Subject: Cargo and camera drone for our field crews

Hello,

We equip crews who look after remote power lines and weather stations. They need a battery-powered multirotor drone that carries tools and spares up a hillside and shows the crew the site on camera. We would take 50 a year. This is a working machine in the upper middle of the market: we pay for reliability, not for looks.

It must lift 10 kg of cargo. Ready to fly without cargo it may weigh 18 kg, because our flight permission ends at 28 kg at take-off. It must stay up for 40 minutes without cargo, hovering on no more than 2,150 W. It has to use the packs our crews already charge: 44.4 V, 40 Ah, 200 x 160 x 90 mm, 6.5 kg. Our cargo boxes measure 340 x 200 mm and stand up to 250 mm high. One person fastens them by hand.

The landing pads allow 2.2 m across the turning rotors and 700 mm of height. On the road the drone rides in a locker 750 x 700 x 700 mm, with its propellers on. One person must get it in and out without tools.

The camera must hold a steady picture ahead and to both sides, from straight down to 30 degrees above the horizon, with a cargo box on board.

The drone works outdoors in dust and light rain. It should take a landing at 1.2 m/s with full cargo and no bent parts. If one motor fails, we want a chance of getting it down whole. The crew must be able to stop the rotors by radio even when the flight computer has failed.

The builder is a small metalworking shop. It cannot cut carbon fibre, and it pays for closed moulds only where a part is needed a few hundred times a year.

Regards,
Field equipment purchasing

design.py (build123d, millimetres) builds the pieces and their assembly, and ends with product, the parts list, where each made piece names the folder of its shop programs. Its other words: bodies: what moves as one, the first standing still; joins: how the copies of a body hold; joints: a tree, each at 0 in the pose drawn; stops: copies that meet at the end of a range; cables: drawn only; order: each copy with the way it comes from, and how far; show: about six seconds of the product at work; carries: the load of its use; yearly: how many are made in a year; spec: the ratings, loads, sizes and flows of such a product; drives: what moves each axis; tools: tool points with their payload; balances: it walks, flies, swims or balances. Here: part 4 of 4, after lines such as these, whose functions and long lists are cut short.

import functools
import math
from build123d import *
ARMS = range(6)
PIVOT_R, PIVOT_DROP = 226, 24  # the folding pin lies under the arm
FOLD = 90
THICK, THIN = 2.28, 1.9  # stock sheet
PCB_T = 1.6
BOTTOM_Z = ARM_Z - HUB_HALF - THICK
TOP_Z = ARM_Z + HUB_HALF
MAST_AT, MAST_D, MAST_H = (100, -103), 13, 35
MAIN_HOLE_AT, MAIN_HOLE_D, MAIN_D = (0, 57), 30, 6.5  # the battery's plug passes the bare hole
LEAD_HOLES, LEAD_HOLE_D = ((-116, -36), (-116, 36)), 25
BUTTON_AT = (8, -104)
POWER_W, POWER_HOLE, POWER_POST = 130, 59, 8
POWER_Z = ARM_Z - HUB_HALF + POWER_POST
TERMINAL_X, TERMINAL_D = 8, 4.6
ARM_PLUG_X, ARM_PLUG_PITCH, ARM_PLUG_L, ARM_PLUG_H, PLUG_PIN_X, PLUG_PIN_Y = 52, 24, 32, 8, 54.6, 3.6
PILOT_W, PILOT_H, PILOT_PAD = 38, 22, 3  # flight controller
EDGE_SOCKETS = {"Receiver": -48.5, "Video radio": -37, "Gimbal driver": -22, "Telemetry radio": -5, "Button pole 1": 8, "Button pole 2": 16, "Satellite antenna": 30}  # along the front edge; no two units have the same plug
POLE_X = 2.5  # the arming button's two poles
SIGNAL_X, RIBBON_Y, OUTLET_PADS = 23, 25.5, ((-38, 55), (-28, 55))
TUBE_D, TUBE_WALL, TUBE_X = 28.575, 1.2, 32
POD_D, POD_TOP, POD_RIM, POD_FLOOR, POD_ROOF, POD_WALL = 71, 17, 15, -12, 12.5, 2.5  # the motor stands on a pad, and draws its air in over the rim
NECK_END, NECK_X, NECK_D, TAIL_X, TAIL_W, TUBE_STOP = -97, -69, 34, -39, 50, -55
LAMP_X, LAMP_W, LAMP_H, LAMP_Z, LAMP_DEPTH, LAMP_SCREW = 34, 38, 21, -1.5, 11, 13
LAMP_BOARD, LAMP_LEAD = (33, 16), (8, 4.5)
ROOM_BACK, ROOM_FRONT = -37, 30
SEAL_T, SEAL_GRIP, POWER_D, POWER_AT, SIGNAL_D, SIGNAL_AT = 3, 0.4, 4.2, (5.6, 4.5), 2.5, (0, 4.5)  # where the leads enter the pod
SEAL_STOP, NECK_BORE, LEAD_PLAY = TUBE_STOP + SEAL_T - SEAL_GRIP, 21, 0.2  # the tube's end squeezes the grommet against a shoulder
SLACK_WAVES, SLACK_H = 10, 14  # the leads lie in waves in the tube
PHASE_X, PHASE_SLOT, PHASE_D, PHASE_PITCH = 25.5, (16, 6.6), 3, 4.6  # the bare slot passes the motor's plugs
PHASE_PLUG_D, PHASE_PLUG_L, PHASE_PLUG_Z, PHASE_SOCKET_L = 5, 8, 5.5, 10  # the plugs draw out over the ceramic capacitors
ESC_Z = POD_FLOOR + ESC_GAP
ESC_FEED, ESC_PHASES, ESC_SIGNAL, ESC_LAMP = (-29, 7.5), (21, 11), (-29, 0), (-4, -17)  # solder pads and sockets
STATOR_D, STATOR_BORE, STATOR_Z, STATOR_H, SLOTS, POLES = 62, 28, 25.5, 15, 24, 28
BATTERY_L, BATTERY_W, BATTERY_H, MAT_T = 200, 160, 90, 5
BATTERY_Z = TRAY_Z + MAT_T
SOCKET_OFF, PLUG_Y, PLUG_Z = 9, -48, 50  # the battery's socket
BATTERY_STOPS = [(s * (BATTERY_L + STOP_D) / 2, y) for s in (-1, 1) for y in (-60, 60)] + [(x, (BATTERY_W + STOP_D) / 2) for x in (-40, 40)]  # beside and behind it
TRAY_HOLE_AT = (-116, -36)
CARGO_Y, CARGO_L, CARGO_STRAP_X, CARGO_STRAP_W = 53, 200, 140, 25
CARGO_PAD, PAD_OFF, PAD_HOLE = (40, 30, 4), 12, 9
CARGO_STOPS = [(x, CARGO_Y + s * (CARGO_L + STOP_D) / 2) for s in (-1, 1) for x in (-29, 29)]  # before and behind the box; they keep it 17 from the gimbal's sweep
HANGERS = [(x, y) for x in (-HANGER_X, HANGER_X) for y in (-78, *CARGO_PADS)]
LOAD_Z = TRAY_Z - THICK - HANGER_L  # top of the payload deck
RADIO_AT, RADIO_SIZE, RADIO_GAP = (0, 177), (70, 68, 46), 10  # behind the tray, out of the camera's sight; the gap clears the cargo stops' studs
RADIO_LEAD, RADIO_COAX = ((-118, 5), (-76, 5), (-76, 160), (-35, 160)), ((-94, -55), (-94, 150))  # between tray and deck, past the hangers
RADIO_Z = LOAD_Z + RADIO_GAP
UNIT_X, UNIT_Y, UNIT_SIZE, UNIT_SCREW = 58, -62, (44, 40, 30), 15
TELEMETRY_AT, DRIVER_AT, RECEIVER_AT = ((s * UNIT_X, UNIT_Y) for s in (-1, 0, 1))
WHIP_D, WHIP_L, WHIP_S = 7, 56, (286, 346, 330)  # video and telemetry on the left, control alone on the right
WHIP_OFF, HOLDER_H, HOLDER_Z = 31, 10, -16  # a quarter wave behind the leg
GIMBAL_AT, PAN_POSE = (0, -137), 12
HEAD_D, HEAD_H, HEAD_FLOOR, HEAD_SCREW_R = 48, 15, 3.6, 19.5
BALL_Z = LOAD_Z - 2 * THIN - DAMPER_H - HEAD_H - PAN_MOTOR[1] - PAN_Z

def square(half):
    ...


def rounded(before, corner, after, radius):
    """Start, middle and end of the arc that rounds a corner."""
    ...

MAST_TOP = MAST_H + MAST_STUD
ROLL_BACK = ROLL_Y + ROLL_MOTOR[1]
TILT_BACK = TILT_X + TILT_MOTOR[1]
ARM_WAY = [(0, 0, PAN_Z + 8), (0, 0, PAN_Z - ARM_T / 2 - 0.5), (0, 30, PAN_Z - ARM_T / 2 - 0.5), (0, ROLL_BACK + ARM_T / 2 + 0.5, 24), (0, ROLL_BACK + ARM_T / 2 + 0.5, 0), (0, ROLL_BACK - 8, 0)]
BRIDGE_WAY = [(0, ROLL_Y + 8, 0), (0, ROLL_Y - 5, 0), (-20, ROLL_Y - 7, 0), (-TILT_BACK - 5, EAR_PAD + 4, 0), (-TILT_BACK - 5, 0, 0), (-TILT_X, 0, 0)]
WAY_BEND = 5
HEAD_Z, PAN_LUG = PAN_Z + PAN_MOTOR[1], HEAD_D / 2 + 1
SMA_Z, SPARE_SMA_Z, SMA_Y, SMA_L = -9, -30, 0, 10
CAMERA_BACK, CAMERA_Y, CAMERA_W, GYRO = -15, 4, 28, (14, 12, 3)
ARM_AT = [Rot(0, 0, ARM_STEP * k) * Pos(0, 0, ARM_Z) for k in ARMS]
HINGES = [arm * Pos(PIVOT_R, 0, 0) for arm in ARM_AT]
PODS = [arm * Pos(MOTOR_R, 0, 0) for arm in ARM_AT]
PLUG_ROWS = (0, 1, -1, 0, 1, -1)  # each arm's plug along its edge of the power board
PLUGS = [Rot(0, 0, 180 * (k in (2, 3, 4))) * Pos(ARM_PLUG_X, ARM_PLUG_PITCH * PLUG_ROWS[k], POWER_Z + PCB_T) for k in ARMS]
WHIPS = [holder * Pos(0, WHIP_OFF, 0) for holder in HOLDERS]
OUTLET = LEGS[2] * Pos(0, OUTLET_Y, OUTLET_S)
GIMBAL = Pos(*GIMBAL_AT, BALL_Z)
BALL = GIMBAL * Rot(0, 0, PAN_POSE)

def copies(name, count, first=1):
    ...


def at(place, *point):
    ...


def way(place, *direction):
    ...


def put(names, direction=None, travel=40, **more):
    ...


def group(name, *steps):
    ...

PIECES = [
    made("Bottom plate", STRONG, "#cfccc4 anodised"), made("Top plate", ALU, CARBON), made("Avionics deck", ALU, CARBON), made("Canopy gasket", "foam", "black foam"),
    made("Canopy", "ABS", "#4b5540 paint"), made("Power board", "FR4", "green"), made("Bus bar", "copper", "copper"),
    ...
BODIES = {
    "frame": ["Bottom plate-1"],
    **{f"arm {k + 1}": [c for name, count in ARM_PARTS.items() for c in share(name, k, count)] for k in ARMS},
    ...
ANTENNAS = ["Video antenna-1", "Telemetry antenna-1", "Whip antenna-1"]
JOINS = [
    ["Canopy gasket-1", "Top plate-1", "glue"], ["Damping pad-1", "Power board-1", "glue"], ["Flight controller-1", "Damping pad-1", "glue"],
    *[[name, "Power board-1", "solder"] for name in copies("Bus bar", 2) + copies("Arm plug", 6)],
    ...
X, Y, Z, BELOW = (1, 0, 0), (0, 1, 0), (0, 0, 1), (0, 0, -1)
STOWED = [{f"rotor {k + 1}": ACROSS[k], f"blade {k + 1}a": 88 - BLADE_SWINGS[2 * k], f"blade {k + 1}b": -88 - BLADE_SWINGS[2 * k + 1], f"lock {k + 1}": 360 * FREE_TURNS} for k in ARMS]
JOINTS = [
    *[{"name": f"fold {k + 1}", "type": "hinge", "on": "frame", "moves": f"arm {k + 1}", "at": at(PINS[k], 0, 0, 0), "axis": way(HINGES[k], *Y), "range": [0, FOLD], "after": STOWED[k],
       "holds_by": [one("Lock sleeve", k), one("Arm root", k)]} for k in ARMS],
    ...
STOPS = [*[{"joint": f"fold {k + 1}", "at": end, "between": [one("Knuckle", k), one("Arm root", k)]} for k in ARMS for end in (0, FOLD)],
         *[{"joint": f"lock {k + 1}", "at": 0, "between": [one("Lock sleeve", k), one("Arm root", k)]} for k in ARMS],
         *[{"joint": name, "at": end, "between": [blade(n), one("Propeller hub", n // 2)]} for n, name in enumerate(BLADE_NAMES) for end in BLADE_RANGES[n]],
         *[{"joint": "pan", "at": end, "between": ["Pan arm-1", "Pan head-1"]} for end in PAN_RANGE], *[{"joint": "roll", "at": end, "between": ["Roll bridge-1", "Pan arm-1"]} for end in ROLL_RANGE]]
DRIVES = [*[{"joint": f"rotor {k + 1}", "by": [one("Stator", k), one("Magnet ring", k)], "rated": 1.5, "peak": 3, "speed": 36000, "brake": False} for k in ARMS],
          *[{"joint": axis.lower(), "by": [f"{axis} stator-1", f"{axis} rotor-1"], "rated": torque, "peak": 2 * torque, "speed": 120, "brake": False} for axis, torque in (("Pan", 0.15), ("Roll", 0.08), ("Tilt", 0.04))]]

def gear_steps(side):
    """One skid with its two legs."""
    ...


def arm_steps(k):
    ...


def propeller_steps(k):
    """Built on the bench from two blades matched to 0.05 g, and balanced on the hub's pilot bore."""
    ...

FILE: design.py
def gimbal_steps():
    right, left, back, front = (way(BALL, *v) for v in (X, (-1, 0, 0), Y, (0, -1, 0)))
    return [group("camera", put("Camera lid-1"), put("Camera block-1", left), put(copies("Camera screw", 2), right), put("Camera gyro-1", Z)),
            group("ball", put("Camera shell-1"), put("Camera window-1", front), put(["Tilt stator-1", "Tilt rotor-1"], left), put(copies("Tilt rotor screw", 4), right, 60), put("@camera", right, 50),
                  put(copies("Lid screw", 3), right), put("Motor ear-1", left), put(copies("Tilt stator screw", 4), left), put(["Idler outer ring-1", "Idler inner ring-1"], right), put("Idler ear-1", right)),
            group("yoke", put("Roll bridge-1"), put(["Roll stator-1", "Roll rotor-1"], back), put(copies("Roll rotor screw", 4), front), put("@ball", front), put(copies("Bridge screw", 4), back)),
            group("gimbal", put("Pan arm-1"), put(["Pan stator-1", "Pan rotor-1"], Z), put(copies("Pan rotor screw", 4), BELOW), put("Pan head-1", Z), put(copies("Pan stator screw", 4), Z),
                  put("Gimbal plate-1", Z), put(copies("Head screw", 4), Z), put("@yoke", front), put(copies("Roll stator screw", 4), back), put(copies("Damper", 4), Z))]

ORDER = [
    put("Bottom plate-1"), *gear_steps(0), *gear_steps(1),
    put("Arming button-1", BELOW), put("Button nut-1", Z), put(copies("Board standoff", 4), Z), put(copies("Standoff screw", 4), BELOW),
    group("power", put("Power board-1"), put("Bus bar-1", Z), put("Bus bar-2", BELOW), put(copies("Arm plug", 6), Z), put("Damping pad-1", Z), put("Flight controller-1", Z)),
    put("Main lead tie-1", in_place="tied"), put("@power", Z), put(copies("Board screw", 4), Z), put(["Main grommet-1", *copies("Grommet", 2)], BELOW),
    put(copies("Arm root", 6), Z), put(copies("Lower root screw", 24), BELOW),
    group("top", put("Top plate-1"), put("Mast-1", Z), put(copies("Mast screw", 3), BELOW), put(copies("Top standoff", 6), Z), put(copies("Standoff nut", 6), BELOW), put("Canopy gasket-1", Z)),
    put("@top", Z), put(copies("Upper root screw", 24), Z),
    *[step for k in ARMS for step in arm_steps(k)],
    put(copies("Top standoff", 6, 7), Z), put("Avionics deck-1", Z), put(copies("Deck screw", 6), Z), put("Canopy-1", Z, 120), put(copies("Canopy screw", 6), Z), put("Satellite antenna-1", Z), put("Antenna set screw-1", Y),
    *gimbal_steps(),
    group("deck", put("Payload deck-1"), put("Deck grommet-1", Z), put(copies("Cargo stop", len(CARGO_STOPS)), BELOW), put(copies("Cargo stop nut", len(CARGO_STOPS)), Z),
          put(copies("Deck hanger", len(HANGERS)), Z), put(copies("Hanger screw", 2 * len(HANGERS))[1::2], BELOW), put(copies("Cargo pad", 4), BELOW),
          put(["Receiver-1", "Telemetry radio-1", "Gimbal driver-1"], Z), put(copies("Unit screw", 6), BELOW), put(copies("Radio spacer", 4), Z), put("Video radio-1", Z),
          put(copies("Radio screw", 4), BELOW), put("@gimbal", BELOW), put(copies("Damper pin", 4), Z),
          put(copies("Damper washer", 4)[::2], (0, -1, 0)), put(copies("Damper washer", 4)[1::2], Y)),
    group("tray", put("Battery tray-1"), put("Grommet-3", Z), put(copies("Battery mat", 2), Z), put(copies("Battery stop", len(BATTERY_STOPS)), Z), put(copies("Stop nut", len(BATTERY_STOPS)), BELOW),
          put("@deck", BELOW), put(copies("Hanger screw", 2 * len(HANGERS))[::2], Z), put(copies("Cargo strap", 2), in_place="tied")),
    put("@tray", BELOW), put(copies("Tray screw", 8), BELOW),
    put(copies("Antenna holder", 3), Y), put(ANTENNAS, Y), put("Power outlet-1", (0, -1, 0)), put(copies("Antenna tie", 3) + ["Outlet tie-1"], in_place="tied"),
    put("Battery-1", (0, -1, 0), 200), put(copies("Battery strap", 2), in_place="tied"), put("Battery plug-1", Z, 20),
    *[step for k in ARMS for step in propeller_steps(k)]]

BEND = 3.2
RED, DARK, GREY = "red rubber", "black rubber", "grey rubber"
WORLD, BOARD_TOP, ESC_TOP, SOCKET_H = Location(), POWER_Z + PCB_T, ESC_Z + PCB_T, 4.3


def on(body, place, *points):
    return [(body, (place * Pos(*point)).position) for point in points]


def cable(d, finish, *stretches, bend=BEND):
    """A lead round the given corners."""
    bodies, spots = zip(*[stop for stretch in stretches for stop in stretch])
    through = [(bodies[0], spots[0], spots[1] - spots[0])]
    for body, before, here, after in zip(bodies[1:], spots, spots[1:], spots[2:]):
        a, b = (here - before).normalized(), (after - here).normalized()
        through += zip([body] * 3, rounded(before, here, after, bend * d), (a, a + b, b)) if a.get_angle(b) > 2 else [(body, here, a + b)]
    through.append((bodies[-1], spots[-1], spots[-1] - spots[-2]))
    return {"d": d, "finish": finish, "through": [[body, [round(v, 2) for v in spot], [round(v, 4) for v in heading.normalized()]] for body, spot, heading in through]}


PHASE_LOOPS = ((-1, 1, (-10, -13, 8)), (0, -1, (-16, 8, 6)), (1, 0, (-18, 20, 6)))  # hole in the grommet, socket, far corner


def arm_cables(k):
    """Two power leads and the signal lead, with a loop in the hub that pays out as the arm folds, and 55 mm of slack in the tube; then the leads in the pod, with loops of their own.

    The cover hangs 35 mm open on them all; that draws about 30 mm of the slack through the grommet.
    """
    arm, row, mouth = f"arm {k + 1}", PLUG_ROWS[k], ARM_PLUG_L + 15
    loop = [(128, -66 * row)] if row else [(99, -36), (128, -36)]
    run = lambda y, z, high: (on("frame", ARM_AT[k], *[(*p, high - 12 * abs(row)) for p in loop], (128, y, z), (PIVOT_R - 20, y, z)) + on(arm, HINGES[k], (TUBE_X, y, z)))
    crests = [(TUBE_STOP - 50 - 2 * SLACK_H * n, -SLACK_H * (-1) ** n) for n in reversed(range(SLACK_WAVES))]
    slack = lambda y, z: on(arm, PODS[k], *[(x, y, height) for x, height in ((crests[0][0] - SLACK_H, 0), *crests, (crests[-1][0] + SLACK_H + z, z), (SEAL_STOP + 5, z))])
    signal, plug_x, plug_z = SIGNAL_X - ARM_PLUG_X, ESC_PHASES[0] - PHASE_SOCKET_L / 2 - PHASE_PLUG_L, ESC_TOP + PHASE_PLUG_Z
    return [*[cable(POWER_D, finish, on("frame", PLUGS[k], (ARM_PLUG_L, PLUG_PIN_Y * s, ARM_PLUG_H / 2), (mouth, PLUG_PIN_Y * s, ARM_PLUG_H / 2)), run(2.3 * s, -6.5, 8 + 2.2 * s),
                    slack(POWER_AT[0] * s, POWER_AT[1]), on(arm, PODS[k], *[(ESC_FEED[0], ESC_FEED[1] * s, z) for z in (POWER_AT[1], ESC_TOP)])) for s, finish in ((1, RED), (-1, DARK))],
            cable(SIGNAL_D, GREY, on("frame", PLUGS[k], (signal, 0, SOCKET_H), (signal, 0, 18), (mouth, 0, 16)), run(0, -2.5, 14),
                  slack(*SIGNAL_AT), on(arm, PODS[k], (*ESC_SIGNAL, SIGNAL_AT[1]), (*ESC_SIGNAL, ESC_TOP + SOCKET_H))),
            *[cable(PHASE_D, DARK, on(arm, PODS[k], *[(PHASE_X, PHASE_PITCH * hole, z) for z in (STATOR_Z - 2.3, POD_ROOF - 10)], far, *[(x, ESC_PHASES[1] * socket, plug_z) for x in (far[0], plug_x)]), bend=3.05)
              for hole, socket, far in PHASE_LOOPS],
            cable(1.6, GREY, on(arm, PODS[k], (*ESC_LAMP, ESC_TOP + SOCKET_H), (*ESC_LAMP, 7), (19, ESC_LAMP[1], 7), (19, LAMP_LEAD[0], 8.5), *[(x, LAMP_LEAD[0], LAMP_Z + LAMP_LEAD[1]) for x in (ROOM_FRONT - 1, LAMP_X)]))]


def from_edge(name, reach):
    return [(EDGE_SOCKETS[name], 1 - POWER_W / 2, BOARD_TOP + 2.1), (EDGE_SOCKETS[name], -reach, BOARD_TOP + 2.1)]


def deck_cable(n, name, *ending):
    """From the power board's edge, down through two grommets, to a unit on the payload deck."""
    x, y = (c + d for c, d in zip(TRAY_HOLE_AT, square(2)[n]))
    reach = 78 + 4 * list(EDGE_SOCKETS).index(name)
    return cable(3, DARK, on("frame", WORLD, *from_edge(name, reach), (x, -reach, BOARD_TOP + 3), (x, y, BOARD_TOP + 6), (x, y, ending[0][2]), *ending))


def coax(n, *ending):
    inward = -1 if n == 2 else 1
    return cable(2, DARK, on("frame", WHIPS[n], (inward * WHIP_D / 2, 0, -3), (inward * 14, 0, -3), (inward * 20, -WHIP_OFF, -3)), on("frame", WORLD, *ending))


def gimbal_lead(aside, *ending):
    """A fine many-core lead from the gimbal driver, down through the deck."""
    start = [(DRIVER_AT[0] + 2 * aside, DRIVER_AT[1] - UNIT_SIZE[1] / 2 - y, LOAD_Z + 9) for y in (0, 12)]
    return cable(FINE_D, DARK, on("frame", WORLD, *start, *[(GIMBAL_AT[0] + aside, GIMBAL_AT[1], z) for z in (LOAD_Z + 9, BALL_Z + HEAD_Z + HEAD_H)]), *ending, bend=WAY_BEND / FINE_D)


def down_arm(aside):
    return on("pan arm", BALL, *[(aside, y, z) for _, y, z in ARM_WAY[1:-1]])


def over_bridge(aside):
    return on("yoke", BALL, *[(x, y, aside) for x, y, _ in BRIDGE_WAY[1:-1]])


RIBBON_LOOP = [(PILOT_W / 2, 21), (36, 21), (36, 12), (RIBBON_Y, 12), (RIBBON_Y, SOCKET_H)]  # slack, so that the flight controller moves freely on its foam
FINE_D, BESIDE = 1.6, 1.65  # the gimbal's leads lie side by side
UNIT_Z, UNIT_BACK = LOAD_Z + UNIT_SIZE[2] / 2, UNIT_Y + UNIT_SIZE[1] / 2
SMA_AT = (RADIO_AT[0] - RADIO_SIZE[0] / 2 - SMA_L, RADIO_AT[1] - SMA_Y, RADIO_Z - SMA_Z)
PLUG_X, PLUG_TOP, OVER_BATTERY = BATTERY_L / 2 + SOCKET_OFF, BATTERY_Z + PLUG_Z + 20, BATTERY_Z + BATTERY_H + 16

# A rotor lifts 46 N at 3,900 rpm with 1.3 N m, and 106 N at 5,950 rpm with 3 N m. Each speed controller holds its motor to 6,000 rpm and 53 A.
# Rails
#   44.4 V, 85 A in loaded hover, 300 A for seconds: battery (fuse, protection), its plug (the isolator), two 8 AWG leads, shunts (read by the flight controller), bus bars
#   44.4 V, 14 A in hover, 50 A for seconds, six times: 60 A fuse, arm plug, two 12 AWG leads, speed controller with shunt and thermistor; phase plugs, three 14 AWG leads to its motor
#   44.4 V, 10 A, fused: power outlet
#   12 V, 5 A, fused regulator on the power board: video radio (4 ways), 0.7 A; gimbal driver (10), 3 A over three contacts a pole, with a lead to each gimbal motor (three phases and encoder)
#         and one to the camera, whose spare cores run on to the camera's gyro
#   5 V, 3 A, fused regulator: flight controller (rear ribbon, 15 ways, with the throttles)
#   5 V, 3 A, fused regulator: the flight controller's second input (front ribbon, 14 ways); receiver (5 ways), telemetry radio (7) and satellite antenna (6), each behind a resettable fuse
#   4.4 V, 10 mA at most, from both 5 V rails through diodes, 470 ohms and the arming button: enable line
#   12 V, 0.5 A and 3.3 V in each speed controller: gate drivers, lamp, processor
# Each lead to a box, lamp or gimbal motor has several cores and is drawn as one; an arm's three leads share a braided sleeve in the hinge
# Each signal lead carries throttle, ground and enable, which has a resistor of its own for each arm; under 1.25 V it shuts off that arm's gate drivers and processor.
# The arming button is the enable line's only source: let out, it stops all six drives in 0.6 s, whatever else is high. Its two poles lie in parallel, each on a lead of its own.
# The remote stop pulls the line to 0.03 V, and stops them in 0.2 s with the button in. It has two transistors: one on the receiver's switched output, which needs no
# flight controller and keeps its state when the link is lost, and one on the flight controller, for a stop over the telemetry link.
CABLES = [
    *[cable(MAIN_D, finish, on("frame", WORLD, (PLUG_X, PLUG_Y + 6 * s, PLUG_TOP), (PLUG_X, PLUG_Y + 6 * s, OVER_BATTERY), (TERMINAL_X * s, MAIN_HOLE_AT[1], OVER_BATTERY), (TERMINAL_X * s, MAIN_HOLE_AT[1], POWER_Z))) for s, finish in ((1, RED), (-1, DARK))],
    *[lead for k in ARMS for lead in arm_cables(k)],
    *[cable(1, GREY, on("frame", WORLD, *[(0, s * y, BOARD_TOP + z) for y, z in RIBBON_LOOP])) for s in (1, -1)],
    cable(3, DARK, on("frame", WORLD, *from_edge("Satellite antenna", 84), (50, -135, BOARD_TOP + 4), (*MAST_AT, BOARD_TOP + 4), (*MAST_AT, TOP_Z + THIN + MAST_TOP))),  # its loop lets the plug be drawn out of the mast
    *[cable(2.2, GREY, on("frame", WORLD, *from_edge(name, 78), *[(BUTTON_AT[0] + x, y, BOTTOM_Z + z) for y, z in ((-86, 34), (BUTTON_AT[1], 34), (BUTTON_AT[1], 23))]))
      for name, x in (("Button pole 1", -POLE_X), ("Button pole 2", POLE_X))],
    *[cable(3.5, finish, on("frame", WORLD, (*pad, BOARD_TOP), (*pad, BOARD_TOP + 14), *[(LEAD_HOLES[1][0] + 2.2 * s, LEAD_HOLES[1][1] + 2.2 * s, z) for z in (BOARD_TOP + 14, BOTTOM_Z - 25)]),
            on("frame", OUTLET, (-5.5 * s, 0, 100), (-5.5 * s, 0, 0))) for s, pad, finish in zip((-1, 1), OUTLET_PADS, (RED, DARK))],
    *[deck_cable(n, name, (x, UNIT_BACK + 12, UNIT_Z + up), (x, UNIT_BACK, UNIT_Z + up))
      for n, name, (x, _), up in ((2, "Telemetry radio", TELEMETRY_AT, 4), (3, "Gimbal driver", DRIVER_AT, -2))],
    deck_cable(0, "Receiver", *[(x, UNIT_BACK + 16, UNIT_Z - 6) for x in (-UNIT_X, UNIT_X)], (UNIT_X, UNIT_BACK, UNIT_Z - 6)),
    deck_cable(1, "Video radio", *[(*p, UNIT_Z) for p in RADIO_LEAD]),
    coax(0, *[(*p, UNIT_Z + 8) for p in RADIO_COAX], (SMA_AT[0] - 25, *SMA_AT[1:]), SMA_AT),
    *[coax(n, *[(s * (UNIT_X + x), UNIT_Y - 4, LOAD_Z + 6) for x in (50, UNIT_SIZE[0] / 2)]) for n, s in ((1, -1), (2, 1))],
    gimbal_lead(3.6, on("frame", GIMBAL, (3.6, 0, HEAD_Z))),
    gimbal_lead(BESIDE, down_arm(BESIDE), on("pan arm", BALL, (BESIDE, ROLL_BACK - 0.8, 0))),
    gimbal_lead(-BESIDE, down_arm(-BESIDE), over_bridge(BESIDE / 2), on("yoke", BALL, (0.8 - TILT_BACK, 0, BESIDE))),
    gimbal_lead(0, down_arm(0), over_bridge(-BESIDE / 2), on("camera", BALL, (CAMERA_BACK, 0, 0))),
    cable(1, GREY, on("camera", BALL, (CAMERA_BACK, CAMERA_Y, 6), *[(x, CAMERA_Y, z) for x, z in ((CAMERA_BACK - 4, 6), (CAMERA_BACK - 4, CAMERA_W / 2 + 2), (-GYRO[0] / 2, CAMERA_W / 2 + 2))]))]


def spun(turns):
    return {f"rotor {k + 1}": 360 * turns * (-1) ** k for k in ARMS}


product = {
    "name": "Folding hexacopter for cargo and camera work",
    "yearly": 50,
    "pieces": {name: entry for piece in PIECES for name, entry in piece.items()},
    "bodies": BODIES,
    "joins": JOINS,
    "joints": JOINTS,
    "stops": STOPS,
    "drives": DRIVES,
    "tools": [{"on": "Payload deck-1", "at": [0, CARGO_Y, LOAD_Z - THIN - CARGO_PAD[2]], "payload_kg": 10}],
    "balances": True,
    "cables": CABLES,
    "order": ORDER,
    "show": [{"move": {**spun(3), "pan": -70, "tilt": 50}, "seconds": 1, "steady": True},
             {"move": {**spun(8), "pan": 80, "tilt": 80, "roll": 20}, "seconds": 1.5, "steady": True},
             {"move": {**spun(12), "pan": 30, "tilt": -15, "roll": -20}, "seconds": 1, "steady": True},
             {"move": {**{name: turns + STOWED[k][name] for k, (name, turns) in enumerate(spun(14).items())}, "pan": 0, "tilt": 0, "roll": 0}, "seconds": 1},
             {"move": {name: value for stowed in STOWED for name, value in stowed.items() if not name.startswith("rotor")}, "seconds": 1},
             {"move": {f"fold {k + 1}": FOLD for k in ARMS}, "seconds": 1}],
    "carries": [{"on": ["Battery tray-1"], "newtons": 98}],  # the cargo's straps hang from the tray
    "spec": {"grams": 18000, "volts": 44.4, "watts": 2150, "run_hours": 0.67,
             "loads": [{"on": "Pod-1", "newtons": 117, "way": Z, "at": at(PODS[0], 0, 0, POD_TOP)}]},
}
